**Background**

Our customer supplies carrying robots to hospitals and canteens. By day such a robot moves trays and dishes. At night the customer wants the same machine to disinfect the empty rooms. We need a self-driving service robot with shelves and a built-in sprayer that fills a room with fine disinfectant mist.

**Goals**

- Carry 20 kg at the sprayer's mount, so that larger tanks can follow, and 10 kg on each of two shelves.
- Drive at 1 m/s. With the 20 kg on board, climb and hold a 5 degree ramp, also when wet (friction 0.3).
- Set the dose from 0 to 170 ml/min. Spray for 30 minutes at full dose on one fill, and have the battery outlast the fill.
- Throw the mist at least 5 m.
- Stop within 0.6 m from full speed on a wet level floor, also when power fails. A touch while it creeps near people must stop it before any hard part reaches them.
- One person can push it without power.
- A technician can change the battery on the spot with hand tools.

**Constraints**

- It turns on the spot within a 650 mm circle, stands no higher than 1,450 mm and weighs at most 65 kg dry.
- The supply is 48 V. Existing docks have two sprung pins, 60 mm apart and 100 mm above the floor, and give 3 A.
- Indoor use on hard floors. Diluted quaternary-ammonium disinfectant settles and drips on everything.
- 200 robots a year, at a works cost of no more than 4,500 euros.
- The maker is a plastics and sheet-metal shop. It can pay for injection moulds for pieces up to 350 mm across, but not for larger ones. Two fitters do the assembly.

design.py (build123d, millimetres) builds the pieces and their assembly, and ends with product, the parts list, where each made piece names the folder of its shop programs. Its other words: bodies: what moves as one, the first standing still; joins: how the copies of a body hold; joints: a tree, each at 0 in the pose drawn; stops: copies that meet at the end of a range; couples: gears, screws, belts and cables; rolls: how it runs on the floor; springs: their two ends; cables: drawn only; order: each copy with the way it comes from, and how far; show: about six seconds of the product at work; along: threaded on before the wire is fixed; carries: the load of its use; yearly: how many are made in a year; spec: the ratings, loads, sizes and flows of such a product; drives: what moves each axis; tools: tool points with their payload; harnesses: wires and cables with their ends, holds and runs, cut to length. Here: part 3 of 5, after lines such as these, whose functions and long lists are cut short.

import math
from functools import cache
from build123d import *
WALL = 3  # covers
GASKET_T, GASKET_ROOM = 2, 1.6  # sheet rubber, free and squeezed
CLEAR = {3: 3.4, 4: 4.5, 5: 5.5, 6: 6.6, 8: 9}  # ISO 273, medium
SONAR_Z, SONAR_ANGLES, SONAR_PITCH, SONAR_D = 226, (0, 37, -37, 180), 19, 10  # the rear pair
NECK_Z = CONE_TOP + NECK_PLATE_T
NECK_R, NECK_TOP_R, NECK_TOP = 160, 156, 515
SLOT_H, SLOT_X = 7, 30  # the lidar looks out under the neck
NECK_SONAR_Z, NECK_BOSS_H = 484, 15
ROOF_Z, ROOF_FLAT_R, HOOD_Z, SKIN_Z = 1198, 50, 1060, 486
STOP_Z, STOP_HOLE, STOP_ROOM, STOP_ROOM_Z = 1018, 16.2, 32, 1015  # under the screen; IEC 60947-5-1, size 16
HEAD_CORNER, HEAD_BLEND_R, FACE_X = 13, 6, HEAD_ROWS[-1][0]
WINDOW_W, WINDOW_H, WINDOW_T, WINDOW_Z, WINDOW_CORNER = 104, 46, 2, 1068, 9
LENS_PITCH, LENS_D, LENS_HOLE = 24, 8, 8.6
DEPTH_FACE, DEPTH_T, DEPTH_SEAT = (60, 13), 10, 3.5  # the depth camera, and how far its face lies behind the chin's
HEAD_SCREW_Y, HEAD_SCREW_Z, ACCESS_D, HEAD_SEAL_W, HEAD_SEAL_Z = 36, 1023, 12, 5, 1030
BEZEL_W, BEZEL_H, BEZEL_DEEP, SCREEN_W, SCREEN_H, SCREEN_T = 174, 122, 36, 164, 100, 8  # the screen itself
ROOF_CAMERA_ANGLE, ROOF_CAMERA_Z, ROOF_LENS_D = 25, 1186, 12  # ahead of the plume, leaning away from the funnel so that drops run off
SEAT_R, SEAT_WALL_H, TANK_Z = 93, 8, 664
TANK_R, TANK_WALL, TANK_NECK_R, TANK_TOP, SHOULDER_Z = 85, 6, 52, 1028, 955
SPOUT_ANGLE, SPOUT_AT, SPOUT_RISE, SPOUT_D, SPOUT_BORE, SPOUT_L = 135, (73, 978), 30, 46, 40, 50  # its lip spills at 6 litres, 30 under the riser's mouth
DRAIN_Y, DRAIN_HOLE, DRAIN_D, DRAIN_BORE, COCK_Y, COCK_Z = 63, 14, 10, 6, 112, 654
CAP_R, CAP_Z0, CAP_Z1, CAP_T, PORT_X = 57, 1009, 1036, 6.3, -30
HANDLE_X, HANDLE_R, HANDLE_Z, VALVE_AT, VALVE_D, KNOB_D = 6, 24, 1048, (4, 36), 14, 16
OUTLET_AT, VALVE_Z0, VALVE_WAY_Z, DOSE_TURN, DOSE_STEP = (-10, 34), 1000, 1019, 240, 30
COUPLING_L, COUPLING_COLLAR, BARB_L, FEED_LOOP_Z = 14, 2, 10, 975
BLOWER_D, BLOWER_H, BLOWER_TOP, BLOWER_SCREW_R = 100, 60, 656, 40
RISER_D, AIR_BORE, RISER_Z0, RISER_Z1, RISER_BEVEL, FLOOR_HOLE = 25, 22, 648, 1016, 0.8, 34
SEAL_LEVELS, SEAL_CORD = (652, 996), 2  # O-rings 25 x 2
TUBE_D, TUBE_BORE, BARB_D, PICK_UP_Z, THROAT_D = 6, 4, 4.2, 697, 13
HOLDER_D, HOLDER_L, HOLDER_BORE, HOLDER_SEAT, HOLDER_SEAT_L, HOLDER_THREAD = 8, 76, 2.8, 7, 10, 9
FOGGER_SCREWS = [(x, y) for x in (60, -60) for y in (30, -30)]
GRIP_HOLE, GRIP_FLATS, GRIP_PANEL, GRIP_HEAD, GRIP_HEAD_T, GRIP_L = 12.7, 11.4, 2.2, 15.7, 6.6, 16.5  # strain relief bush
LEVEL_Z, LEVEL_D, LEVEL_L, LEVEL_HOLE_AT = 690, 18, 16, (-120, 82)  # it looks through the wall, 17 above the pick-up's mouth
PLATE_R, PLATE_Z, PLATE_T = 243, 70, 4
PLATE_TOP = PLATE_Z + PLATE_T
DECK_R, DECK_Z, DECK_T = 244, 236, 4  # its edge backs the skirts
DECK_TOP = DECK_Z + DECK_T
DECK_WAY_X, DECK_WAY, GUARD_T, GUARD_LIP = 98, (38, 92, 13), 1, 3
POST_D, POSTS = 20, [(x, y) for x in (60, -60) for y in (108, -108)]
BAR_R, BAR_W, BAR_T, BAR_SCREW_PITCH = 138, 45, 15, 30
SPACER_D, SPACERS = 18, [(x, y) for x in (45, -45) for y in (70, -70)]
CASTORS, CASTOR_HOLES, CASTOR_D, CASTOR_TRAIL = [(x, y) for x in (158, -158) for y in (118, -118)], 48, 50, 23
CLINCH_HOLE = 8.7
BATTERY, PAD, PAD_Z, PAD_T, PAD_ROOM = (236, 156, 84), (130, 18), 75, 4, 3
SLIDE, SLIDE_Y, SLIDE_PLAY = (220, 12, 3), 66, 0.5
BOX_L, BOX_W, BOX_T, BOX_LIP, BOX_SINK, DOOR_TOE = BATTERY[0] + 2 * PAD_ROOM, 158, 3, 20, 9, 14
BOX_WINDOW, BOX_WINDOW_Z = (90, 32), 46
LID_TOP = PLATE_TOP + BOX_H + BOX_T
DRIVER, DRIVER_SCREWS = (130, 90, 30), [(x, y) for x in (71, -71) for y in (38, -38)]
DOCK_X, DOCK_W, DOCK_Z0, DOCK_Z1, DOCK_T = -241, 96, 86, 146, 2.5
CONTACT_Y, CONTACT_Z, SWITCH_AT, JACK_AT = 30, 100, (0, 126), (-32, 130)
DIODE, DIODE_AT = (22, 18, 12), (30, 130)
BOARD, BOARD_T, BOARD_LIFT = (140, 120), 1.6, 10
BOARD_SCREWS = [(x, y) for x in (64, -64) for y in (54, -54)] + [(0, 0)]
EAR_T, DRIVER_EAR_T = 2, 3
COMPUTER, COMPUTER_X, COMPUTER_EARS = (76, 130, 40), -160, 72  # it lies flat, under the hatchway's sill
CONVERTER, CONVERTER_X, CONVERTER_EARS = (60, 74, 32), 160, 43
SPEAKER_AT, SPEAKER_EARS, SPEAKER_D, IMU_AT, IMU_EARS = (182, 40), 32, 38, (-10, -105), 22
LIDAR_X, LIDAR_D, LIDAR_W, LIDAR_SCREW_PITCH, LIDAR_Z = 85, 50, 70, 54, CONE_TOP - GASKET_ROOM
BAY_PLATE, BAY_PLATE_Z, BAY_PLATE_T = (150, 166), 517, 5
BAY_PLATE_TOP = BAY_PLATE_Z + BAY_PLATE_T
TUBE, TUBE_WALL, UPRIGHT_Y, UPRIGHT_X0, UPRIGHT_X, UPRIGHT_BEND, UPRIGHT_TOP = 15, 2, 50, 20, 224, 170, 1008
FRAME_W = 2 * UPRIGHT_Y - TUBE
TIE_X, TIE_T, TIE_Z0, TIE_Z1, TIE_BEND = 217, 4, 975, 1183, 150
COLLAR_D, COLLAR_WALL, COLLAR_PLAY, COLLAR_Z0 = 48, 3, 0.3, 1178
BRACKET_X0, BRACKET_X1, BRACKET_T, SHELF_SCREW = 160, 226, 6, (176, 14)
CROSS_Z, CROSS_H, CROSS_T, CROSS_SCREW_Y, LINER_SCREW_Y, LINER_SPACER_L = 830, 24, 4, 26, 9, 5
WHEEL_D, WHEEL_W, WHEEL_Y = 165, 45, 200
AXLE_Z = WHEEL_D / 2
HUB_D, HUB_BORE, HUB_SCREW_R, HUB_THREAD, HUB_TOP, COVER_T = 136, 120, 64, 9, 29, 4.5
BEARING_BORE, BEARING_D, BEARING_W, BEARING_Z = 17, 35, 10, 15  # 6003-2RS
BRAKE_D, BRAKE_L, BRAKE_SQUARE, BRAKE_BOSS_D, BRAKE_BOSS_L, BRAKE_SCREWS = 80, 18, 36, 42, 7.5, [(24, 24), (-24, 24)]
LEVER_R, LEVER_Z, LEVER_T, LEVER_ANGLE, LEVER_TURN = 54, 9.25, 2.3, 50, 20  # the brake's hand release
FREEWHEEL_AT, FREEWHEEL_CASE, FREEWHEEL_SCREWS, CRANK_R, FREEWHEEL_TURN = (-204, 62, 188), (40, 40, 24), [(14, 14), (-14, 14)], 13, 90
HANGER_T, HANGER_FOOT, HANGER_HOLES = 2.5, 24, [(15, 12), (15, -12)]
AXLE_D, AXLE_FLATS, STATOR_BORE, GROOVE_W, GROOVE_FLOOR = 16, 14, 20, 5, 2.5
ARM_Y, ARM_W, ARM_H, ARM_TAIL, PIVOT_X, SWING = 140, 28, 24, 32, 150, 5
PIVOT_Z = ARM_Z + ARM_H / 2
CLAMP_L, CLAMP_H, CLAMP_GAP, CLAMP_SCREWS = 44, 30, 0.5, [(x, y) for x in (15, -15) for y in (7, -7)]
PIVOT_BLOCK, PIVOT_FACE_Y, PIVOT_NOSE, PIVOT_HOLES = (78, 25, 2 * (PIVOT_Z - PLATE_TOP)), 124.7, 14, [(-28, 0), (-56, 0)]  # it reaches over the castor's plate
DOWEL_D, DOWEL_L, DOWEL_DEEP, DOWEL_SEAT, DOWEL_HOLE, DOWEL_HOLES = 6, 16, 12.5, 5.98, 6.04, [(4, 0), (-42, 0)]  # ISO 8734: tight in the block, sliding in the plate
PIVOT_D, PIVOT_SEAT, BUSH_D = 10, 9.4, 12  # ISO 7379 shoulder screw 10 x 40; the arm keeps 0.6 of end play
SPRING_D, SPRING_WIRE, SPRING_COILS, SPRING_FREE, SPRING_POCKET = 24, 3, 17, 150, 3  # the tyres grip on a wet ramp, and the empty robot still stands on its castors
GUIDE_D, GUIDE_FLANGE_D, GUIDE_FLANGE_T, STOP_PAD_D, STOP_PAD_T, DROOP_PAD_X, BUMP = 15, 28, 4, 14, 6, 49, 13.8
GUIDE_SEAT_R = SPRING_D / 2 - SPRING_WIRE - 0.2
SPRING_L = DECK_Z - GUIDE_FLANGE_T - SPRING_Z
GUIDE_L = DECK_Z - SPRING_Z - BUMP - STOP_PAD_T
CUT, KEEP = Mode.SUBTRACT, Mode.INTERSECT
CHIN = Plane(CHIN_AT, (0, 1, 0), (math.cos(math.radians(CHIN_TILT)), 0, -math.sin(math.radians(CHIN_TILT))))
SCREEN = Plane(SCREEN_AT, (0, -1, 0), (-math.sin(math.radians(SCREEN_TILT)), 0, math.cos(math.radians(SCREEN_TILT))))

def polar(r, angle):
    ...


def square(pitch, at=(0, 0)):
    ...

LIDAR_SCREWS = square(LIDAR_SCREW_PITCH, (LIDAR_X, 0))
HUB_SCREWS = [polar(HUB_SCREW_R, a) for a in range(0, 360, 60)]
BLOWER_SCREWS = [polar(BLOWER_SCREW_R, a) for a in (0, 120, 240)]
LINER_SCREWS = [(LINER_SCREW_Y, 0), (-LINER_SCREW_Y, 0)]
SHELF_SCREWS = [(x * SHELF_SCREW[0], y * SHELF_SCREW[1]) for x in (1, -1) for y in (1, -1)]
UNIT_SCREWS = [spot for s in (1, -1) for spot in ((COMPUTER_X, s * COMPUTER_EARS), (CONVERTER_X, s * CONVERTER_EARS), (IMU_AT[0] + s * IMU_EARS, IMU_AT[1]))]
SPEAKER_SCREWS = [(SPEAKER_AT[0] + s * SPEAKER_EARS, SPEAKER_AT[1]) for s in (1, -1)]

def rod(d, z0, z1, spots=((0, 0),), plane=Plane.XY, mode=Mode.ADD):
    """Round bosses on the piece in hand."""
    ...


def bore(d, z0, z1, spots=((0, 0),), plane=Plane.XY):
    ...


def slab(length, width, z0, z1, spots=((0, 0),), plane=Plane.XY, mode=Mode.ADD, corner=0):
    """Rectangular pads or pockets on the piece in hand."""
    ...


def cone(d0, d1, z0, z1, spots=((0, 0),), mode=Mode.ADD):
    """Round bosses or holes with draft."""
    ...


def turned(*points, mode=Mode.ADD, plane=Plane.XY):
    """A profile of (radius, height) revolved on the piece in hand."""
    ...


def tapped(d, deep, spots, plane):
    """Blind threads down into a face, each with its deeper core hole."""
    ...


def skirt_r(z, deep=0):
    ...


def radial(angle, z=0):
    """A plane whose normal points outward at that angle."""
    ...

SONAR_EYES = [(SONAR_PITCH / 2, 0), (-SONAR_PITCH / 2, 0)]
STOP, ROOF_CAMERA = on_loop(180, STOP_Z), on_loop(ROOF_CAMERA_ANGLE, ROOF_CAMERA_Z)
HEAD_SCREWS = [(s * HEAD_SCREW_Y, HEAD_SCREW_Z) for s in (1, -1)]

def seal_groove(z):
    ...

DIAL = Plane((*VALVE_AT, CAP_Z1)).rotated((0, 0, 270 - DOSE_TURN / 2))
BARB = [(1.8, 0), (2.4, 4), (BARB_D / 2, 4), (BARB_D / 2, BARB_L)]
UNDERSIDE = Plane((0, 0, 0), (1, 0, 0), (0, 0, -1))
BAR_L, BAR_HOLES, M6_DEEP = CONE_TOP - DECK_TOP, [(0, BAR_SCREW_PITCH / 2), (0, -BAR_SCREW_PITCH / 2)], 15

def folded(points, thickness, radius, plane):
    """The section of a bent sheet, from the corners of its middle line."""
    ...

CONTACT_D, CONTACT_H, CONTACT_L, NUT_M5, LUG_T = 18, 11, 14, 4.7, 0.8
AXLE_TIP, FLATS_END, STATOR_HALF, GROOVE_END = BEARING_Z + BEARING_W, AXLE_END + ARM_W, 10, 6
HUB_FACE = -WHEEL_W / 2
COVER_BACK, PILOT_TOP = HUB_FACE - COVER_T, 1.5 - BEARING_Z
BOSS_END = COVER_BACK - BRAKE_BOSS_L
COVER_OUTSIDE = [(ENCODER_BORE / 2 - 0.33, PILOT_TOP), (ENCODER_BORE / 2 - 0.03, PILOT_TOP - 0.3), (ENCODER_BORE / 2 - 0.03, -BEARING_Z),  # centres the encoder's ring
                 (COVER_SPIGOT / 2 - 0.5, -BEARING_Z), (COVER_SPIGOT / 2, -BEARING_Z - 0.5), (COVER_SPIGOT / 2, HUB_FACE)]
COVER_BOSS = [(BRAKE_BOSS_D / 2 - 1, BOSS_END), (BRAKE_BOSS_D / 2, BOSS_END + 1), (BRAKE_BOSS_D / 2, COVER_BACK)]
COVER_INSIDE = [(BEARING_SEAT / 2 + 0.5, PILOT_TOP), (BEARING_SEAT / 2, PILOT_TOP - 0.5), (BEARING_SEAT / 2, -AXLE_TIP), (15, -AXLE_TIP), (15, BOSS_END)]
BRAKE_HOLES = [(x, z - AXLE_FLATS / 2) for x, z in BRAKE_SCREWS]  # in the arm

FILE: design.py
def make_hub_cover():
    with BuildPart() as cover:
        turned(*COVER_OUTSIDE, (HUB_D / 2, HUB_FACE), (HUB_D / 2, COVER_BACK), *COVER_BOSS[::-1], *COVER_INSIDE[::-1])
        slab(BRAKE_SQUARE, BRAKE_SQUARE, BOSS_END, COVER_BACK, [polar(BRAKE_SQUARE, a) for a in (0, 180)], mode=CUT)  # the square that drives the brake's disc
        slab(BRAKE_SQUARE, BRAKE_SQUARE, BOSS_END, COVER_BACK, [polar(BRAKE_SQUARE, a) for a in (90, 270)], mode=CUT)
        bore(CLEAR[3], COVER_BACK, HUB_FACE, HUB_SCREWS)
    return cover.part


def make_swing_arm():
    with BuildPart() as arm:
        with BuildSketch(Plane.XZ):
            with Locations((-ARM_TAIL, 0)):
                Rectangle(ARM_TAIL + PIVOT_X, ARM_H, align=Align.MIN)
            with Locations((PIVOT_X, ARM_H / 2)):
                Circle(ARM_H / 2)
                Circle(BUSH_D / 2, mode=CUT)
        extrude(amount=ARM_W / 2, both=True)
        chamfer([e for e in arm.edges().filter_by(GeomType.CIRCLE) if abs(e.radius - BUSH_D / 2) < 0.01], 0.4)
        bore(SPRING_D + 1, ARM_H - SPRING_POCKET, ARM_H)
        tapped(6, M6_DEEP, CLAMP_SCREWS, UNDERSIDE)
        bore(CLEAR[4], -ARM_W, ARM_W, BRAKE_HOLES, Plane.XZ)
    return arm.part


def make_axle_clamp():
    with BuildPart() as clamp:
        slab(CLAMP_L, ARM_W, -CLAMP_H, 0)
        slab(AXLE_D + 0.1, ARM_W, CLAMP_GAP - AXLE_FLATS, 0, mode=CUT)
        bore(CLEAR[6], -CLAMP_H, 0, CLAMP_SCREWS)
    return clamp.part


def make_pivot_block():
    """Tapped and reamed from both faces: turned over, it serves the other side. Its two dowels set the wheel's direction."""
    long, wide, high = PIVOT_BLOCK
    with BuildPart() as block:
        slab(long, wide, -high / 2, high / 2, [(PIVOT_NOSE - long / 2, 0)])
        bore(8, -wide, wide, plane=Plane.XZ)
        bore(PIVOT_D, -wide / 2, PIVOT_SEAT - wide / 2, plane=Plane.XZ)
        chamfer(block.edges().filter_by(GeomType.CIRCLE).sort_by(Axis.Y)[-1], 0.4)
        for face in (UNDERSIDE, Plane.XY):
            tapped(6, M6_DEEP, PIVOT_HOLES, face.offset(high / 2))
            bore(DOWEL_SEAT, -DOWEL_DEEP, 0, DOWEL_HOLES, face.offset(high / 2))
    return block.part


def make_spring():
    with BuildPart() as spring:
        rod(SPRING_D, 0, SPRING_L)
        bore(SPRING_D - 2 * SPRING_WIRE, 0, SPRING_L)
    return spring.part


GUIDE_PROFILE = [(GUIDE_D / 2 - 0.5, -GUIDE_L), (GUIDE_D / 2, 0.5 - GUIDE_L), (GUIDE_D / 2, -GUIDE_FLANGE_T - 21), (GUIDE_SEAT_R, -GUIDE_FLANGE_T - 18), (GUIDE_SEAT_R, -GUIDE_FLANGE_T),
                 (GUIDE_FLANGE_D / 2, -GUIDE_FLANGE_T), (GUIDE_FLANGE_D / 2, 0)]


def make_spring_guide():
    with BuildPart() as guide:
        turned((0, -GUIDE_L), *GUIDE_PROFILE, (0, 0))
        tapped(6, M6_DEEP, [(0, 0)], Plane.XY)
    return guide.part


def make_stop_pad():
    with BuildPart() as pad:
        rod(STOP_PAD_D, 0, STOP_PAD_T)
    return pad.part


HANGER_EYES = [(y, DECK_Z - FREEWHEEL_AT[2] - z) for y, z in FREEWHEEL_SCREWS]
HANGER_LEG = HANGER_EYES[0][1] + 12


def make_freewheel_hanger():
    t = HANGER_T
    with BuildPart() as hanger:
        extrude(folded([(HANGER_FOOT, t / 2), (t / 2, t / 2), (t / 2, HANGER_LEG)], t, t, Plane.XZ), FREEWHEEL_CASE[0] / 2, both=True)
        bore(CLEAR[4], 0, t, HANGER_HOLES)
        bore(CLEAR[4], 0, t, HANGER_EYES, Plane.YZ)
    return hanger.part


# ---------------------------------------------------------------- loop frame


def make_bay_plate():
    with BuildPart() as plate:
        slab(*BAY_PLATE, 0, BAY_PLATE_T, corner=15)
        bore(CLEAR[8], 0, BAY_PLATE_T, SPACERS)
        bore(5, 0, BAY_PLATE_T, FOGGER_SCREWS)
    return plate.part


UPRIGHT_H = UPRIGHT_TOP - BAY_PLATE_TOP - TUBE / 2


def make_upright():
    with BuildPart() as upright:
        with BuildLine(Plane.XZ) as path:
            FilletPolyline((UPRIGHT_X0, 0), (UPRIGHT_X, 0), (UPRIGHT_X, UPRIGHT_H), radius=UPRIGHT_BEND)
        with BuildSketch(Plane.YZ.offset(UPRIGHT_X0)):
            RectangleRounded(TUBE, TUBE, TUBE_WALL + 0.5)
            RectangleRounded(TUBE - 2 * TUBE_WALL, TUBE - 2 * TUBE_WALL, 0.5, mode=CUT)
        sweep(path=path.line)
    return upright.part


def make_roof_tie():
    x, z = TIE_X + TIE_T / 2, TIE_Z1 + TIE_T / 2
    with BuildPart() as tie:
        extrude(folded([(-x, TIE_Z0), (-x, z), (x, z), (x, TIE_Z0)], TIE_T, TIE_BEND, Plane.XZ), FRAME_W / 2, both=True)
        bore(COLLAR_D + COLLAR_PLAY, TIE_Z1, TIE_Z1 + TIE_T)
        bore(CLEAR[4], 0, 300, HEAD_SCREWS, Plane.YZ)
        bore(STOP_ROOM, -300, 0, [(0, STOP_ROOM_Z)], Plane.YZ)
    return tie.part


COLLAR_L = ROOF_Z - WALL - COLLAR_Z0 - GASKET_ROOM


def make_roof_collar():
    with BuildPart() as collar:
        rod(COLLAR_D, 0, COLLAR_L)
        bore(COLLAR_D - 2 * COLLAR_WALL, 0, COLLAR_L)
    return collar.part


def make_shelf_bracket():
    with BuildPart() as bracket:
        slab(BRACKET_X1 - BRACKET_X0, FRAME_W, 0, BRACKET_T, [((BRACKET_X0 + BRACKET_X1) / 2, 0)])
        fillet(bracket.edges().filter_by(Axis.Z).group_by(Axis.X)[0], 12)
        bore(5, 0, BRACKET_T, SHELF_SCREWS[:2])
    return bracket.part


def make_cross_bar():
    with BuildPart() as bar:
        slab(FRAME_W, CROSS_H, 0, CROSS_T)
        bore(CLEAR[4], 0, CROSS_T, [(s * CROSS_SCREW_Y, 0) for s in (1, -1)])
        bore(4, 0, CROSS_T, LINER_SCREWS)
    return bar.part


def make_control_board():
    with BuildPart() as board:
        slab(*BOARD, 0, BOARD_T)
        bore(3.2, 0, BOARD_T, BOARD_SCREWS)
    return board.part


# ---------------------------------------------------------------- standard parts

HEADS = {"ISO4762": {3: (5.5, 3), 4: (7, 4), 5: (8.5, 5), 6: (10, 6), 8: (13, 8)}, "ISO7380": {3: (5.7, 1.65), 4: (7.6, 2.2), 6: (10.5, 3.3)}, "TAPPING": {4.2: (8, 3.5)}}


def hexagon(flats, z0, z1, mode=Mode.ADD):
    with BuildSketch(Plane.XY.offset(z0)) as outline:
        RegularPolygon(flats / 2, 6, major_radius=False)
    extrude(outline.sketch, z1 - z0, mode=mode)


@cache
def make_screw(name):
    kind, size = name.split()
    d, length = map(float, size.lstrip("M").split("x"))
    with BuildPart() as screw:
        tip = [(0, -length), (0.1 * d, -length), (d / 2, 0.8 * d - length)] if kind == "TAPPING" else [(0, -length), (0.4 * d, -length), (d / 2, 0.1 * d - length)]
        if kind == "ISO10642":
            high = 0
            turned(*tip, (d / 2, -0.62 * d), (1.12 * d, 0), (0, 0))
        else:
            across, high = HEADS[kind][d]
            crown = [(0.5, 0.9), (0.45, 1)] if kind == "ISO4762" else [(0.5, 0.15), (0.45, 0.45), (0.34, 0.8), (0.26, 1)]
            turned(*tip, (d / 2, 0), (across / 2, 0), *[(r * across, z * high) for r, z in crown], (0, high))
        hexagon((0.8 if kind == "ISO4762" else 0.62) * d, high - 0.4 * d, high, CUT)
    return screw.part


def make_nut(d=5, flats=8, high=NUT_M5):
    with BuildPart() as nut:
        hexagon(flats, 0, high)
        bore(d, 0, high)
    return nut.part


def make_standoff(d, flats, length, stud):
    with BuildPart() as standoff:
        hexagon(flats, 0, length)
        rod(d, -stud, 0)
        bore(d, length - 2.5 * d, length)
    return standoff.part


def make_tray_standoff():
    with BuildPart() as standoff:
        rod(8, 0, 40)
        add(Pos(0, 0, 40) * make_nut(5, 9, 10))
        rod(5, -7, 0)
        bore(5, 37.5, 40)
    return standoff.part


def make_ring(inside, outside, z0, z1):
    with BuildPart() as ring:
        rod(outside, z0, z1)
        bore(inside, z0, z1)
    return ring.part


def make_pivot_screw():
    with BuildPart() as screw:
        turned((0, -13), (4, -13), (4, -2.8), (3.1, -2.8), (3.1, 0), (4.99, 0), (4.99, 40), (8, 40), (8, 47), (0, 47))
        hexagon(5, 43, 47, CUT)
    return screw.part


def make_dowel():
    r = DOWEL_D / 2
    with BuildPart() as dowel:
        turned((0, 0), (r - 0.3, 0), (r, 0.6), (r, DOWEL_L - 1.2), (r - 0.3, DOWEL_L), (0, DOWEL_L))
    return dowel.part

def make_access_plug():
    r = ACCESS_D / 2 - 0.1
    with BuildPart() as plug:
        turned((0, 0), (r - 1, 0), (r - 1, -9.5), (r - 0.5, -9.5), (r + 0.42, -WALL - 0.8), (r, -WALL - 0.2), (r, 0), (7.75, 0), (7.25, 1.5), (0, 1.5))
        for size in ((ACCESS_D + 2, 1.2), (1.2, ACCESS_D + 2)):
            slab(*size, -9.5, -0.5, mode=CUT)
    return plug.part


def make_bush():
    with BuildPart() as bush:
        turned((5.03, -9), (5.6, -9), (BUSH_D / 2, -8.2), (BUSH_D / 2, 0), (9, 0), (9, 1), (5.03, 1))
    return bush.part


def make_grommet(inside, hole, panel, lip=1):
    with BuildPart() as grommet:
        rod(hole, -panel, 0)
        cone(hole + 2 * lip, hole + lip / 2, 0, 2)
        cone(hole + lip / 2, hole + 2 * lip, -panel - 2, -panel)
        bore(inside, -panel - 2, 2)
    return grommet.part


def make_cord_grip():
    tail, neck = GRIP_HEAD_T - GRIP_L, -2.5
    with BuildPart() as grip:
        turned((0, tail), (GRIP_HOLE / 2 - 0.9, tail), (GRIP_HOLE / 2 + 0.5, neck), (GRIP_HOLE / 2 - 0.1, neck), (GRIP_HOLE / 2 - 0.1, 0), (0, 0))
        slab(GRIP_HEAD, GRIP_FLATS - 0.2, tail, 0, mode=KEEP)
        slab(GRIP_HEAD, 0.3, tail, 0, mode=CUT)
        rod(GRIP_HEAD, 0, GRIP_HEAD_T)
        slab(GRIP_HEAD + 1, GRIP_FLATS + 2.4, tail, GRIP_HEAD_T, mode=KEEP)
        bore(7, tail, GRIP_HEAD_T)
    return grip.part


def make_edge_guard(long, wide, corner, sheet):
    with BuildPart() as guard:
        for more, z0, z1, mode in ((0, 0, sheet, Mode.ADD), (GUARD_LIP, -GUARD_T, 0, Mode.ADD), (GUARD_LIP, sheet, sheet + GUARD_T, Mode.ADD), (-GUARD_T, -GUARD_T, sheet + GUARD_T, CUT)):
            if 2 * corner < long:
                slab(long + 2 * more, wide + 2 * more, z0, z1, mode=mode, corner=corner + more)
            else:
                rod(long + 2 * more, z0, z1, mode=mode)
    return guard.part


def make_clinch_nut():
    with BuildPart() as nut:
        turned((3, -0.9), (CLINCH_HOLE / 2, -0.9), (CLINCH_HOLE / 2, 0), (5.5, 0), (5.5, 4), (3, 4))
    return nut.part


def make_riser_seal():
    with BuildPart() as seal:
        Torus((RISER_D + SEAL_CORD) / 2, SEAL_CORD / 2)
    return seal.part


def make_castor_plate():
    with BuildPart() as plate:
        slab(60, 60, -2, 0, corner=5)
        bore(6.2, -2, 0, square(CASTOR_HOLES))
        turned((0, -2), (14.4, -2), (18.4, -5.6), (4, -5.6), (4, -12.2), (5.8, -12.2), (3.6, -14), (0, -14))  # ball race and king pin
    return plate.part


CASTOR_AXLE = (-CASTOR_TRAIL, CASTOR_D / 2 - PLATE_Z)


def make_castor_fork():
    with BuildPart() as fork:
        extrude(folded([(-13.5, -60), (-13.5, -11), (13.5, -11), (13.5, -60)], 2, 3, Plane.YZ), 50, both=True)
        with BuildSketch(Plane.XZ) as flank:
            Polygon((-20, -10), (-20, -18), (-34, -53), (-20, -53), (20, -18), (20, -10), align=None)
            fillet(flank.vertices().group_by(Axis.Y)[0], 6)
        extrude(amount=20, both=True, mode=KEEP)
        turned((0, -10), (20, -10), (18.4, -6), (0, -6))
        bore(8.2, -13, 0)
        rod(6, -17, 17, [CASTOR_AXLE], Plane.XZ)
        for y in (14.5, -18.5):
            rod(10, y, y + 4, [CASTOR_AXLE], Plane.XZ)
    return fork.part


def make_castor_wheel():
    with BuildPart() as wheel:
        rod(CASTOR_D, -10, 10, [CASTOR_AXLE], Plane.XZ)
        fillet(wheel.edges().filter_by(GeomType.CIRCLE), 3)
        for y in (4, -10):
            bore(33, y, y + 6, [CASTOR_AXLE], Plane.XZ)
        rod(15, -12.3, 12.3, [CASTOR_AXLE], Plane.XZ)
        bore(6.2, -13, 13, [CASTOR_AXLE], Plane.XZ)
    return wheel.part


def make_tyre():
    with BuildPart() as tyre:
        rod(WHEEL_D, -WHEEL_W / 2, WHEEL_W / 2)
        fillet(tyre.edges().filter_by(GeomType.CIRCLE), 8)
        for z in (-8, 6):
            turned((AXLE_Z - 2, z), (AXLE_Z, z), (AXLE_Z, z + 2), (AXLE_Z - 2, z + 2), mode=CUT)
        bore(HUB_D, -WHEEL_W, WHEEL_W)
    return tyre.part


def make_stator():
    with BuildPart() as stator:
        rod(74, -STATOR_HALF, STATOR_HALF)
        with PolarLocations(44, 27):
            Box(18.6, 5, 2 * STATOR_HALF)  # teeth
            Box(12, 8, 2 * STATOR_HALF + 6)  # coils
        bore(STATOR_BORE, -STATOR_HALF, STATOR_HALF)
        slab(8, GROOVE_W - 0.06, -STATOR_HALF, GROOVE_END, [(s * (GROOVE_FLOOR + 4.2), 0) for s in (1, -1)])  # keys, in which the leads are potted
    return stator.part


def make_rotor():
    with BuildPart() as rotor:
        rod(HUB_BORE - 0.1, -STATOR_HALF - 1, BEARING_Z)
        bore(113, -STATOR_HALF - 1, BEARING_Z)
        with PolarLocations(55.5, 30):
            Box(3, 10, 2 * STATOR_HALF)  # magnets
    return rotor.part


def make_brake():
    with BuildPart() as brake:
        rod(BRAKE_D, 0, BRAKE_L)
        bore(22, 0, BRAKE_L)
        bore(BRAKE_D - 8, 11, BRAKE_L - 2)  # between armature and end plate
        bore(BRAKE_BOSS_D + 4, 11, BRAKE_L)
        bore(4, 0, 9, square(2 * BRAKE_SCREWS[0][0]))
        slab(6, 22, 2, 13, [(0, LEVER_R - 5)])  # the stop for the cable's sheath
        bore(2, -3, 3, [(LEVER_R, LEVER_Z)], Plane.YZ)
        add(make_ring(BRAKE_D - 6, BRAKE_D + 3, LEVER_Z - LEVER_T / 2 - 0.1, LEVER_Z + LEVER_T / 2 + 0.1), mode=CUT)
    return brake.part


def make_release_lever():
    """Its ring rides up ball ramps and draws the armature off the disc; the brake's springs turn it back."""
    with BuildPart() as lever:
        with BuildSketch():
            Circle(BRAKE_D / 2 + 1)
            SlotCenterPoint((LEVER_R / 2, 0), (LEVER_R, 0), 10)
            Circle(BRAKE_D / 2 - 2.95, mode=CUT)
            with Locations((LEVER_R, 0)):
                Circle(2, mode=CUT)
        extrude(amount=LEVER_T / 2, both=True)
    return lever.part


CRANK_Z, ADJUSTER_X, ADJUSTER_Y = FREEWHEEL_CASE[2] - 9, FREEWHEEL_CASE[0] / 2 + 8, CRANK_R - 2


def make_freewheel_case():
    wide, high, deep = FREEWHEEL_CASE
    with BuildPart() as case:
        slab(wide, high, 0, deep, corner=5)
        for s in (1, -1):  # cable adjusters
            side = Plane((0, s * ADJUSTER_Y, CRANK_Z), z_dir=(s, 0, 0))
            rod(8, 0, ADJUSTER_X, plane=side)
            bore(2, 0, ADJUSTER_X, plane=side)
        bore(2 * CRANK_R + 6, CRANK_Z - 3.1, CRANK_Z + 3.1)
        bore(8.1, CRANK_Z, deep)
        bore(4, 0, 8, FREEWHEEL_SCREWS)
    return case.part


def make_freewheel_knob():
    disc, face = CRANK_R + 2, FREEWHEEL_CASE[2] + 1
    with BuildPart() as knob:
        turned((0, CRANK_Z - 3), (disc, CRANK_Z - 3), (disc, CRANK_Z + 3), (4, CRANK_Z + 3), (4, face), (14, face), (14, face + 12), (13, face + 13), (0, face + 13))
        slab(6, 25, face + 13, face + 24, corner=2.5)
    return knob.part


def make_brake_disc():
    with BuildPart() as disc:
        rod(BRAKE_D - 10, 11.1, BRAKE_L - 2.1)
        slab(BRAKE_SQUARE + 0.1, BRAKE_SQUARE + 0.1, 0, BRAKE_L, mode=CUT, corner=6)
    return disc.part


def make_blower():
    low = BLOWER_TOP - BLOWER_H
    with BuildPart() as case:
        turned((18, low), (BLOWER_D / 2, low), (BLOWER_D / 2, BLOWER_TOP), (RISER_D / 2 + 0.15, BLOWER_TOP), (RISER_D / 2 + 0.15, RISER_Z0 - 0.5), (AIR_BORE / 2, RISER_Z0 - 0.5),
               (AIR_BORE / 2, BLOWER_TOP - 11), (44, BLOWER_TOP - 11), (44, low + 2), (18, low + 2))
        seal_groove(SEAL_LEVELS[0])
        cone(RISER_D + 0.3, RISER_D + 2.3, BLOWER_TOP - 1.5, BLOWER_TOP, mode=CUT)
        rod(50, low + 17, BLOWER_TOP - 19)  # motor and its driver
        with Locations((0, 0, low + 28)), PolarLocations(34.5, 6):
            Box(22, 2, 18)  # guide vanes
        bore(6.1, low + 17, low + 35)
        bore(4, BLOWER_TOP - 8, BLOWER_TOP, BLOWER_SCREWS)
    return case.part


def make_impeller():
    low = BLOWER_TOP - BLOWER_H
    with BuildPart() as impeller:
        rod(78, low + 14, low + 16)
        rod(6, low + 8, low + 34.9)
        with Locations((0, 0, low + 9)), PolarLocations(26, 9):
            Box(26, 1.5, 11, rotation=(0, 0, 35))
    return impeller.part


def make_foot_valve():
    with BuildPart() as valve:
        turned((1.3, -24), (6, -24), (7, -12), (7, 0), (BARB_D / 2, 0), (BARB_D / 2, 9), (1.8, 10), (1.3, 10))
    return valve.part


VALVE_TOP = CAP_Z1 - CAP_T - GASKET_ROOM
VALVE_WAY = Plane((*VALVE_AT, VALVE_WAY_Z), z_dir=Vector(OUTLET_AT) - Vector(VALVE_AT))


def make_dosing_valve():
    with BuildPart() as valve:
        rod(12, VALVE_Z0, VALVE_WAY_Z + 5, [VALVE_AT, OUTLET_AT])
        rod(8, 0, math.dist(VALVE_AT, OUTLET_AT), plane=VALVE_WAY)
        rod(VALVE_D + 5, VALVE_WAY_Z + 5, VALVE_TOP, [VALVE_AT])
        rod(VALVE_D, VALVE_TOP, CAP_Z1 + 3, [VALVE_AT])
        bore(TUBE_D, VALVE_Z0, VALVE_Z0 + COUPLING_L, [VALVE_AT, OUTLET_AT])  # push-in ports
        bore(3, VALVE_Z0, VALVE_WAY_Z + 2, [VALVE_AT, OUTLET_AT])
        bore(2.5, 0, math.dist(VALVE_AT, OUTLET_AT), plane=VALVE_WAY)
        bore(7.1, VALVE_WAY_Z - 3, CAP_Z1 + 3, [VALVE_AT])
        bore(10.1, VALVE_TOP - 2.05, VALVE_TOP + 0.05, [VALVE_AT])
    return valve.part


def make_dosing_spindle():  # its tapered metering groove and its O-ring are left out
    with BuildPart() as spindle:
        rod(7, VALVE_WAY_Z - 2.95, CAP_Z1 + 3.2, [VALVE_AT])
        rod(10, VALVE_TOP - 2, VALVE_TOP, [VALVE_AT])
        slab(4.5, 4.5, 3.2, 7.5, plane=DIAL)
        bore(3, VALVE_WAY_Z - 3, VALVE_WAY_Z + 2, [VALVE_AT])
        bore(2.5, 0, 4, plane=VALVE_WAY)
    return spindle.part


def make_dosing_knob():
    with BuildPart() as knob:
        rod(KNOB_D, 3.2, 9, plane=DIAL)
        chamfer(knob.edges().sort_by(Axis.Z)[-1], 1)
        bore(2, 3, 9, [polar(KNOB_D / 2 + 0.4, a) for a in range(30, 360, 30)], DIAL)
        slab(4, 1.5, 3.2, 8, [(KNOB_D / 2, 0)], DIAL)
        slab(4.44, 4.44, 3.2, 7.6, plane=DIAL, mode=CUT)
    return knob.part


def make_tube_coupling():
    collar = BARB_L + COUPLING_COLLAR
    with BuildPart() as coupling:
        turned((0, 0), *BARB, (4, BARB_L), (4, collar), (TUBE_D / 2, collar), (TUBE_D / 2, collar + COUPLING_L - 0.5), (TUBE_D / 2 - 0.5, collar + COUPLING_L), (0, collar + COUPLING_L))
        bore(HOLDER_BORE, 0, collar + COUPLING_L)
    return coupling.part


def make_spout_cap():
    with BuildPart() as cap:
        rod(SPOUT_D + 8, -15, GASKET_ROOM + WALL)
        chamfer(cap.edges().sort_by(Axis.Z)[-1], 1.5)
        bore(4, -15, 5, [polar(SPOUT_D / 2 + 5, a) for a in range(10, 360, 20)])
        bore(SPOUT_D, -15, GASKET_ROOM)
    return cap.part


COCK = Plane((0, COCK_Y, COCK_Z), (1, 0, 0), (0, 1, 0))


def make_drain_cock():
    with BuildPart() as body:
        rod(DRAIN_D, COCK_Z - 6, TANK_Z + TANK_WALL + 2, [(0, DRAIN_Y)])
        rod(18, COCK_Z - 9, COCK_Z + 8, [(0, COCK_Y)])
        turned((0, DRAIN_Y - COCK_Y), (4.5, DRAIN_Y - COCK_Y), (4.5, 22), (5.2, 22), (4, 30), (0, 30), plane=COCK)
        bore(DRAIN_BORE + 1, COCK_Z - 4, TANK_Z + 10, [(0, DRAIN_Y)])
        bore(DRAIN_BORE, DRAIN_Y - COCK_Y, 30, plane=COCK)
        bore(12.1, COCK_Z - 7, COCK_Z + 8, [(0, COCK_Y)])
    return body.part


def make_cock_handle():
    with BuildPart() as handle:
        rod(12, -6.95, 12)
        slab(30, 5, 9, 18, corner=2)
        bore(DRAIN_BORE, -7, 7, plane=Plane.YZ)
    return handle.part


def make_stop_body():
    with BuildPart() as body:
        turned((0, -9.5), (8, -9.5), (8, 0), (10, 0), (10, 5), (6.7, 5), (6.7, 0), (0, 0))
    return body.part


def make_stop_head():
    with BuildPart() as head:
        rod(40, 13, 27)
        fillet(head.edges().sort_by(Axis.Z)[-1], 7)
        rod(13.1, 4.2, 13)
    return head.part


def make_stop_contacts():
    with BuildPart() as contacts:
        slab(20, 20, -15.5, -9.5, corner=2)
        slab(17.3, 17.8, -28, -15.5)
        slab(2.8, 0.5, -34, -28, [(4.4, 6.7), (-4.4, 6.7)])
    return contacts.part


def make_switch_body():
    with BuildPart() as body:
        turned((0, -17), (11.5, -17), (11.5, -7), (11.9, -DOCK_T), (11.5, -DOCK_T), (11.5, 0), (13, 0), (13, 2.2), (9.8, 2.2), (9.8, -6), (0, -6))
        slab(6.3, 0.8, -25, -17, [(0, 3.5), (0, -3.5)])
        bore(2.2, -10.8, 10.8, plane=Plane.YZ)
    return body.part


def make_switch_rocker():
    with BuildPart() as rocker:
        Sphere(9.6)
        Box(30, 30, 7, rotation=(10, 0, 0), mode=KEEP)
        rod(2, -10.6, 10.6, plane=Plane.YZ)
    return rocker.part


def make_charging_socket():
    with BuildPart() as socket:
        turned((0, -14), (4, -14), (4, 0), (5.5, 0), (5.5, 2), (2.9, 2), (2.9, -8), (1, -8), (1, 0), (0, 0))
        slab(0.5, 2, -19, -14, [(2.5, 0), (-2.5, 0)])
    return socket.part


# ---------------------------------------------------------------- bought electronics, with their sockets

PLUG_ROOM = {"XT60": (16, 8.6, 8), "XT30": (10.6, 5.6, 6), "MR30": (12.1, 5.9, 6), "USB-A": (12.6, 5.2, 12), "USB-C": (9, 3.4, 6.5), "JST GH 3": (5.4, 4.6, 3), "JST GH 4": (6.6, 4.6, 3),
             "JST PH 2": (6.2, 4.9, 4.5), "JST PH 3": (8.2, 4.9, 4.5), "JST PH 7": (16.2, 4.9, 4.5), "JST XH 4": (12.7, 6.1, 5)}
FORE, AFT, LEFT, RIGHT, ABOVE, BELOW = (1, 0, 0), (-1, 0, 0), (0, 1, 0), (0, -1, 0), (0, 0, 1), (0, 0, -1)
BATTERY_Z, PORT_Z, DRIVER_MID, EYES_X = PLATE_TOP + BOX_T + SLIDE[2], DECK_TOP + 24, LID_TOP + DRIVER[2] / 2 + 2, FACE_X - 1.4 * WALL
SOCKETS = {  # name: unit, plug, middle of the mouth, way out, way along the pins
    "pack": ("Battery", "XT60", (-BATTERY[0] / 2, 29, PLATE_TOP + BOX_WINDOW_Z), AFT, LEFT),
    "charge": ("Battery", "XT30", (-BATTERY[0] / 2, -29, PLATE_TOP + BOX_WINDOW_Z), AFT, LEFT),
    "driver": ("Motor driver", "XT30", (-DRIVER[0] / 2, -22, DRIVER_MID), AFT, LEFT),
    "driver bus": ("Motor driver", "JST PH 3", (-DRIVER[0] / 2, -4, DRIVER_MID), AFT, LEFT),
    "left phases": ("Motor driver", "MR30", (14, DRIVER[1] / 2, DRIVER_MID), LEFT, FORE),
    "left encoder": ("Motor driver", "JST PH 7", (-14, DRIVER[1] / 2, DRIVER_MID), LEFT, FORE),
    "right phases": ("Motor driver", "MR30", (14, -DRIVER[1] / 2, DRIVER_MID), RIGHT, FORE),
    "right encoder": ("Motor driver", "JST PH 7", (-14, -DRIVER[1] / 2, DRIVER_MID), RIGHT, FORE),
    **{f"{name} port": ("Computer", plug, (COMPUTER_X + x, out[1] * COMPUTER[1] / 2, PORT_Z), out, ABOVE) for name, plug, x, out in (
        ("inertial", "USB-A", 24, RIGHT), ("lidar", "USB-A", 6, RIGHT), ("screen", "USB-C", -12, RIGHT), ("roof", "USB-A", 24, LEFT), ("depth", "USB-A", 6, LEFT), ("eyes", "USB-A", -12, LEFT))},
    **{name: ("Computer", plug, (COMPUTER_X + COMPUTER[0] / 2, y, PORT_Z + 4), FORE, LEFT) for name, plug, y in (
        ("bus port", "JST PH 3", -4), ("speaker port", "JST PH 2", 23), ("computer", "JST XH 4", 52))},
    "lidar": ("Lidar", "JST GH 4", (LIDAR_X - LIDAR_W / 2, -25, LIDAR_Z - 22), AFT, LEFT),
    "inertial": ("Inertial unit", "JST GH 4", (*IMU_AT, DECK_TOP + 14), ABOVE, FORE),
    "screen": ("Touch screen", "USB-C", tuple(SCREEN.from_local_coords((60, 26, -SCREEN_T - 7))), tuple(-SCREEN.y_dir), LEFT),
    "roof": ("Roof camera", "JST GH 4", tuple(ROOF_CAMERA.from_local_coords((0, -11, -10))), tuple(-ROOF_CAMERA.y_dir), tuple(ROOF_CAMERA.x_dir)),
    "depth": ("Depth camera", "JST GH 4", tuple(CHIN.from_local_coords((-14, -6.5, -10))), tuple(-CHIN.y_dir), LEFT),
    "eyes": ("Eye display", "JST GH 4", (EYES_X - 5, 14, WINDOW_Z - 14), AFT, LEFT),
}


def sockets(unit):
    for owner, plug, at, out, row in SOCKETS.values():
        if owner == unit:
            wide, high, deep = PLUG_ROOM[plug]
            slab(wide, high, -deep, 0, plane=Plane(at, row, out), mode=CUT)


def cased(unit, size, at, z, screws, ear=EAR_T, d=4):
    """A unit's case, standing on its screw ears."""
    slab(size[0], size[1], z, z + size[2], [at], corner=3)
    slab(16, 16, z, z + ear, screws, corner=3)
    bore(CLEAR[d], z, z + ear, screws)
    sockets(unit)


def make_battery():
    with BuildPart() as battery:
        slab(*BATTERY[:2], BATTERY_Z, BATTERY_Z + BATTERY[2], corner=6)
        for less, mode in ((0, Mode.ADD), (3, CUT)):  # pull strap
            slab(26 - less, 26 - less, -9, 9, [(-BATTERY[0] / 2 - 12, PLATE_TOP + BOX_WINDOW_Z)], Plane.XZ, mode, 6 - less / 2)
        sockets("Battery")
        _, _, at, out, row = SOCKETS["pack"]
        rod(4.3, -9, -1, [(3.6, 0), (-3.6, 0)], Plane(at, row, out))
    return battery.part


def make_motor_driver():
    with BuildPart() as driver:
        cased("Motor driver", DRIVER, (0, 0), LID_TOP, DRIVER_SCREWS, DRIVER_EAR_T, 3)
        slab(DRIVER[0], 5, LID_TOP + DRIVER[2] - 5, LID_TOP + DRIVER[2], [(0, 9 * k) for k in range(-4, 5)], mode=CUT)
    return driver.part


def make_computer():
    with BuildPart() as computer:
        cased("Computer", COMPUTER, (COMPUTER_X, 0), DECK_TOP, UNIT_SCREWS[0::3])
        slab(COMPUTER[0], 5, DECK_TOP + COMPUTER[2] - 6, DECK_TOP + COMPUTER[2], [(COMPUTER_X, 9 * k) for k in range(-6, 7)], mode=CUT)
    return computer.part


def make_converter():
    with BuildPart() as converter:
        cased("Converter", CONVERTER, (CONVERTER_X, 0), DECK_TOP, UNIT_SCREWS[1::3])
        slab(CONVERTER[0], 5, DECK_TOP + CONVERTER[2] - 6, DECK_TOP + CONVERTER[2], [(CONVERTER_X, 9 * k) for k in range(-3, 4)], mode=CUT)
    return converter.part


def make_speaker():
    with BuildPart() as speaker:
        cased("Speaker", (50, 48, 24), SPEAKER_AT, PLATE_TOP, SPEAKER_SCREWS)
        turned((0, 0), (SPEAKER_D / 2, 0), (7, 6), (0, 4), plane=Plane((*SPEAKER_AT, PLATE_TOP)), mode=CUT)
    return speaker.part


def make_inertial_unit():
    with BuildPart() as unit:
        cased("Inertial unit", (30, 30, 14), IMU_AT, DECK_TOP, UNIT_SCREWS[2::3])
    return unit.part


def make_lidar():
    with BuildPart() as lidar:
        slab(LIDAR_W, LIDAR_W, LIDAR_Z - 30, LIDAR_Z, [(LIDAR_X, 0)], corner=8)
        rod(LIDAR_D, LIDAR_Z, NECK_Z + SLOT_H + 4, [(LIDAR_X, 0)])
        bore(3, LIDAR_Z - 7, LIDAR_Z, LIDAR_SCREWS)
        sockets("Lidar")
    return lidar.part


SONAR_BACK, SONAR_TIP = 9, 4.2


def make_sonar():
    with BuildPart() as sonar:
        slab(32, 14, -SONAR_BACK, 0, corner=2)
        rod(SONAR_D, 0, SONAR_TIP, SONAR_EYES)
        slab(*PLUG_ROOM["JST PH 3"][:2], -SONAR_BACK, 4.5 - SONAR_BACK, mode=CUT)
    return sonar.part


def make_level_sensor():
    with BuildPart() as sensor:
        rod(LEVEL_D, 0, LEVEL_L)
    return sensor.part


def make_contact_diode():
    with BuildPart() as diode:
        slab(*DIODE[:2], 0, DIODE[2], corner=2)
        slab(0.5, 2, DIODE[2], DIODE[2] + 5, [(5 * k, 0) for k in (-1, 0, 1)])
    return diode.part


def make_touch_screen():
    with BuildPart() as screen:
        slab(SCREEN_W, SCREEN_H, -SCREEN_T, 0, plane=SCREEN, corner=3)
        slab(18, 14, -SCREEN_T - 10, -SCREEN_T, [(60, 33)], SCREEN)
        sockets("Touch screen")
    return screen.part


def make_roof_camera():
    with BuildPart() as camera:
        slab(22, 22, -14, -4, plane=ROOF_CAMERA, corner=2)
        rod(ROOF_LENS_D, -4, 0, plane=ROOF_CAMERA)
        sockets("Roof camera")
    return camera.part


def make_depth_camera():
    with BuildPart() as camera:
        slab(*DEPTH_FACE, -DEPTH_SEAT - DEPTH_T, -DEPTH_SEAT, plane=CHIN, corner=2)
        rod(LENS_D, -DEPTH_SEAT, -0.2, [(k * LENS_PITCH, 0) for k in (-1, 0, 1)], CHIN)
        sockets("Depth camera")
    return camera.part


def make_eye_display():
    with BuildPart() as display:
        slab(90, 40, EYES_X - 5, EYES_X, [(0, WINDOW_Z)], Plane.YZ, corner=4)
        slab(28, 28, EYES_X, EYES_X + 1.5, [(22, WINDOW_Z), (-22, WINDOW_Z)], Plane.YZ, corner=3)
        sockets("Eye display")
    return display.part


# ---------------------------------------------------------------- places


def on_top(spots, z):
    return [Pos(x, y, z) for x, y in spots]


def from_below(spots, z):
    return [Pos(x, y, z) * Rot(180, 0, 0) for x, y in spots]


HERE, FLIP = Location(), Rot(180, 0, 0)
ENDS = [HERE, Rot(0, 0, 180)]
SIDES = (1, -1)
WHEELS = [Plane((0, s * WHEEL_Y, AXLE_Z), FORE, (0, s, 0)).location for s in SIDES]
PIVOTS = [Plane((PIVOT_X, s * ARM_Y, PIVOT_Z), FORE, (0, s, 0)).location for s in SIDES]
BEARINGS = [wheel * Pos(0, 0, z) for wheel in WHEELS for z in (BEARING_Z, -AXLE_TIP)]
SONARS = [radial(a, SONAR_Z).offset(skirt_r(SONAR_Z) - SONAR_TIP - 0.3) for a in SONAR_ANGLES] + [radial(0, NECK_SONAR_Z).offset((NECK_R + NECK_TOP_R) / 2 - SONAR_TIP - 0.1)]
DOCK = Plane((DOCK_X, 0, 0), RIGHT, AFT)
SWITCH, JACK = (DOCK.location * Pos(-y, z) for y, z in (SWITCH_AT, JACK_AT))
CONTACTS = [Plane.YZ.location * Pos(s * CONTACT_Y, CONTACT_Z, DOCK_X) for s in SIDES]
BRAKES = [radial(s * 90, AXLE_Z).offset(WHEEL_Y + FLATS_END).location for s in SIDES]
LEVER_Y = WHEEL_Y + FLATS_END + LEVER_Z
LEVERS = [Pos(0, s * LEVER_Y, AXLE_Z) * Plane.XZ.location * Rot(0, 0, LEVER_ANGLE) for s in SIDES]
FREEWHEEL = Plane(FREEWHEEL_AT, RIGHT, AFT)
FRAME_X = UPRIGHT_X - TUBE / 2
LED_R = 216

# ---------------------------------------------------------------- wiring
# +48V     pack (15 A fuse) -> main switch -> J1, 11 A driving and spraying, 13 A at most
# CHARGE   socket, or contacts through their own diode, 3 A -> the pack's 5 A fuse and blocking diode; neither pack nor charger feeds the bare contacts
# DRIVE48  F1 10 A -> K1 -> J2 -> motor driver, 6 A; each hub motor has a phase cable and a Hall and encoder cable from the driver
# SPRAY48  F2 10 A -> K2 -> J3 -> the fogger's cord -> blower, 6.3 A; the same cord carries its set and its true speed
#          K3 charges both rails through 47 ohm before K1 and K2 close; the controller reads both, and so finds a welded contact
# BRAKE48  F3 3 A -> F5 -> K4 -> J15, J16 -> the brakes' coils, 0.25 A each
# COMPUTER F3 3 A -> J4 -> converter, 12 V 5 A -> J5 -> computer
# +12V     F3 3 A -> U3, 1 A -> LED strip (J8), relay coils
# +5V      U2, 0.1 A -> controller, sonars (J9 to J13), bumper (J7), level sensor (J17); the computer's USB feeds lidar, cameras, eyes, screen and inertial unit
# Stop     three closed contacts in series feed the coils of K1 to K4: the stop button (J6), the freewheel knob's switch (J18) and K5. When one opens,
#          or the power goes, drives and spray are cut and the brakes close: 2 x 4 N m are 97 N at the tyres, which stop 63 kg from 1 m/s in 0.35 m
#          and hold 77 kg on a ramp of 5 degrees, dry or wet
# Bumper   U4 holds K5 closed only while it sees the edge's 8.2 kohm end resistor (J7): a touch or a broken lead stops the robot without the controller
# Freewheel  a quarter turn of the knob opens both brakes by cable, with or without power, and stays set; the robot is then pushed with about 20 N
#          In use the controller keeps to 1 m/s2, ahead and in bends, and creeps at 0.07 m/s within 0.3 m of what lidar, sonars or camera see; down ramps it keeps to 0.3 m/s

CONNECTORS = {"J1": (-60, 12, -90), "J2": (-54, -43, 0), "J3": (-24.5, 9, 0), "J4": (58, 34, 0), "J5": (-52, 48, 0), "J6": (4, 20, 0), "J7": (-17, -55, 0), "J8": (36, 52, 0),
              "J9": (62, -2, 90), "J10": (62, 12, 90), "J11": (62, -16, 90), "J12": (-58, 26, 90), "J13": (18, 45, 0),
              "J15": (62, -31, 90), "J16": (62, -43, 90), "J17": (6, 53, 0), "J18": (-55, 39, 0)}  # pin 1 on the board, and the turn
HARNESSES = []


def board(ref, **more):
    return {"board": "Control board-1", "ref": ref, **more}


def plug(name, **more):
    unit, kind, at, out, row = SOCKETS[name]
    return end(f"{unit}-1", kind, at, out, row=row, **more)


def end(copy, kind, at, out, **more):
    return {"on": copy, "by": kind, "at": tuple(at), "out": tuple(out), **more}


def tie(copy, at, along=ABOVE):
    return {"tie": copy, "at": tuple(at), "along": tuple(along)}


def tape(copy, at, along):
    return {"by": "tape", "on": copy, "at": tuple(at), "along": tuple(along)}


def cores(size, *rows):
    """Wires from end a to end b: net, pin, pin, colour, amps."""
    return [[net, f"a.{first}", f"b.{second}", f"{size} {colour}", amps] for net, first, second, colour, amps in rows]


def lead(name, after, a, way, b, wires=None, cable=None, **run):
    """A harness with two ends; way lists free lengths, points and holds in turn."""
    holds = {f"h{k}": hold for k, hold in enumerate((item for item in way if isinstance(item, dict)), 1)}
    names = iter(holds)
    via = ["a", *[next(names) if isinstance(item, dict) else item for item in way], "b"]
    HARNESSES.append({"name": name, "after": after, "ends": {"a": a, "b": b}, "holds": holds, "runs": [{"via": via, **run}],
                      **({"cables": [cable | {"from": "a", "to": "b"}]} if cable else {"wires": wires})})


def up_the_loop(upright, y, out):
    """Six ties along an upright, at y, and out from its middle line toward the skin."""
    way, middle = 1 if upright < 3 else -1, (UPRIGHT_X - UPRIGHT_BEND, BAY_PLATE_TOP + TUBE / 2 + UPRIGHT_BEND)
    ties = []
    for angle in (-60, -30):
        (x, z), (u, w) = polar(UPRIGHT_BEND + out, angle), polar(1, angle + 90)
        ties.append(tie(f"Upright-{upright}", (way * (middle[0] + x), y, middle[1] + z), (way * u, 0, w)))
    ties += [tie(f"Upright-{upright}", (way * (UPRIGHT_X + out), y, z)) for z in (700, 800, 900, 965)]
    return [ties[0], *[item for a, b in zip(ties, ties[1:]) for item in (round(math.dist(a["at"], b["at"]) + 2), b)]]


def on_post(side, out):
    """A tie on the rear edge of a rear upper post, beside the hatchway."""
    return tie(f"Upper post-{2 if side > 0 else 3}", Vector(BAR_R + out, side * (BAR_W / 2 + 2.2), 370).rotate(Axis.Z, side * 135))


USB = {"kind": "USB cable", "d": 3, "amps": 0.5}
CHASSIS, FRAME, TAB_X = "Control board-1", "@loop frame", DOCK_X + 21
RING_X = DOCK_X + DOCK_T + NUT_M5
HARNESSES += [
    {"name": "Battery", "after": CHASSIS,
     "ends": {"pack": plug("pack"), "board": board("J1"), "switch": end("Main switch-1", "spade 6.3", (TAB_X, *SWITCH_AT), FORE, row=ABOVE, pitch=7)},
     "holds": {"fork": {"at": (-170, 12, 160), "along": ABOVE}, "deck": tape("Deck-1", (-132, 11, DECK_Z - 4.2), FORE)},
     "runs": [["pack", 75, (-160, 26, 128), "fork"], ["switch", 65, (-188, 5, 131), "fork"],
              {"via": ["fork", 100, (-164, 12, 212), "deck", 160, (-102, 10, 240), (-95, 10, 290), (-78, 9, 308), "board"], "cover": "braid"}],
     "wires": [["PACK48", "pack.2", "switch.1", "AWG14 silicone red", 13], ["+48V", "switch.2", "board.2", "AWG14 silicone red", 13],
               ["GND", "pack.1", "board.1", "AWG14 silicone black", 13]]},
    {"name": "Charging", "after": "Dock screw-1",
     "ends": {"pack": plug("charge"), "socket": end("Charging socket-1", "solder", (DOCK_X + 19, *JACK_AT), FORE, row=LEFT, pitch=5),
              "diode": end("Contact diode-1", "solder", (DOCK_X + DOCK_T + DIODE[2] + 5, *DIODE_AT), FORE, row=LEFT, pitch=5),
              **{name: end(f"Charging contact-{k}", "ring M5", (RING_X, s * CONTACT_Y, CONTACT_Z), (0, -s, 0), row=FORE) for k, name, s in ((1, "plus", 1), (2, "minus", -1))}},
     "holds": {"fork": {"at": (-175, -24, 108), "along": AFT}},
     "runs": [["pack", 55, "fork"], ["fork", 55, "socket"], ["fork", 95, (-192, 10, 108), (-200, 28, 122), "diode"],
              ["fork", 80, (-220, 8, 100), "plus"], ["fork", 70, (-220, -10, 100), "minus"]],
     "wires": [[net, start, to, f"AWG20 silicone {colour}", 3] for net, start, colour, ends in (
         ("DOCK", "plus.1", "orange", ["diode.1"]), ("GND", "minus.1", "black", ["diode.2"]),
         ("CHARGE", "pack.2", "red", ["diode.3", "socket.2"]), ("GND", "pack.1", "black", ["diode.2", "socket.1"])) for to in ends]},
]
lead("Drive supply", CHASSIS, board("J2"), [175, (-68, -39, 295), (-92, -31, 270), (-98, -27, 237), (-98, -24, 205)], plug("driver"),
     cores("AWG16 silicone", ("GND", 1, 1, "black", 6), ("DRIVE48", 2, 2, "red", 6)), cover="braid")
lead("Drive bus", CHASSIS, plug("bus port"), [118, (-102, -4, 254), (-101, -4, 237), (-95, -4, 198)], plug("driver bus"),
     cores("AWG26", ("CAN_H", 1, 1, "yellow", 0.05), ("CAN_L", 2, 2, "green", 0.05), ("GND", 3, 3, "black", 0.05)), cover="twisted")
PHASES = cores("AWG20 PTFE", ("U", 1, 1, "yellow", 4), ("V", 2, 2, "green", 4), ("W", 3, 3, "blue", 4))
FEEDBACK = cores("AWG28 PTFE", *[(net, k, k, colour, 0.05) for k, (net, colour) in enumerate(
    (("HALL5", "red"), ("GND", "black"), ("HALL_U", "yellow"), ("HALL_V", "green"), ("HALL_W", "blue"), ("A", "white"), ("B", "grey")), 1)])

for k, (side, s) in enumerate(zip(("left", "right"), SIDES), 1):
    for what, u, post, wires in (("phases", 1, k, PHASES), ("encoder", -1, k + 2, FEEDBACK)):
        groove = u * (GROOVE_FLOOR + 2.7)
        potting = {"by": "glue", "on": f"Axle-{k}", "at": (groove, s * (ARM_Y - 6), AXLE_Z), "along": (0, -s, 0)}
        lead(f"{side.capitalize()} {what}", f"Encoder head-{k}", end(f"Stator-{k}", "lead", (groove, s * (WHEEL_Y - STATOR_HALF), AXLE_Z), (0, -s, 0), pitch=0),
             [57, potting, 136, (u * 12, s * 100, 92), (u * 36, s * 96, 130), tie(f"Lower post-{post}", (u * 47.6, s * POSTS[0][1], 175)) | {"after": "@lid"},
              100, (u * 36, s * 92, 205), (u * 17, s * 72, 192)],
             plug(f"{side} {what}", keyed="by side", after="@lid", fitted_in_place=True), wires, cover="sleeve")
    (x, z), (u, w) = polar(BRAKE_D / 2, 40), polar(1, 40)
    lead(f"{side.capitalize()} brake", CHASSIS, end(f"Brake-{k}", "lead", (x, s * (ARM_Y + ARM_W / 2 + 6), AXLE_Z + z), (u, 0, w), pitch=0),
         [135, (70, s * 160, 140), (75, s * 135, 165), tie(f"Lower post-{k}", (POSTS[0][0], s * (POSTS[0][1] + 12), 200)),
          70, (70, s * 118, 226), tape("Deck-1", (92, s * 85, DECK_Z - 2.1), (0, -s, 0)), 185 + 35 * s, (92, s * 42 - 15, 218), (90, s * 4 - 35, 238), (84, s * 5 - 35, 285)], board(f"J{14 + k}", keyed="by side"),
         cores("AWG22", ("BRAKE48", 1, 1, "red", 0.25), ("GND", 2, 2, "black", 0.25)), cover="sleeve")
lead("Converter", CHASSIS, end("Converter-1", "lead", (CONVERTER_X - CONVERTER[0] / 2, 28, DECK_TOP + 18), AFT, row=LEFT), [110, (100, 32, 275), (76, 33, 295)], board("J4"),
     cores("AWG20 silicone", ("LOGIC48", 1, 1, "red", 1), ("GND", 2, 2, "black", 1), ("COMPUTER", 3, 3, "yellow", 3), ("GND", 4, 4, "black", 3)))
lead("Computer", CHASSIS, board("J5"), [95, (-62, 49, 285)], plug("computer", keyed="labelled"),
     cores("AWG22", ("COMPUTER", 1, 1, "yellow", 2), ("GND", 2, 2, "black", 2), ("TX>RX", 3, 3, "white", 0.01), ("RX>TX", 4, 4, "green", 0.01)), cover="twisted")
lead("Inertial unit", CHASSIS, plug("inertial"), [130, (-25, -118, 288), tape("Deck-1", (-85, -150, DECK_TOP + 1.8), AFT), 105, (-128, -142, 256)], plug("inertial port"), cable=USB)
UNDER_DECK = DECK_Z - 1.8
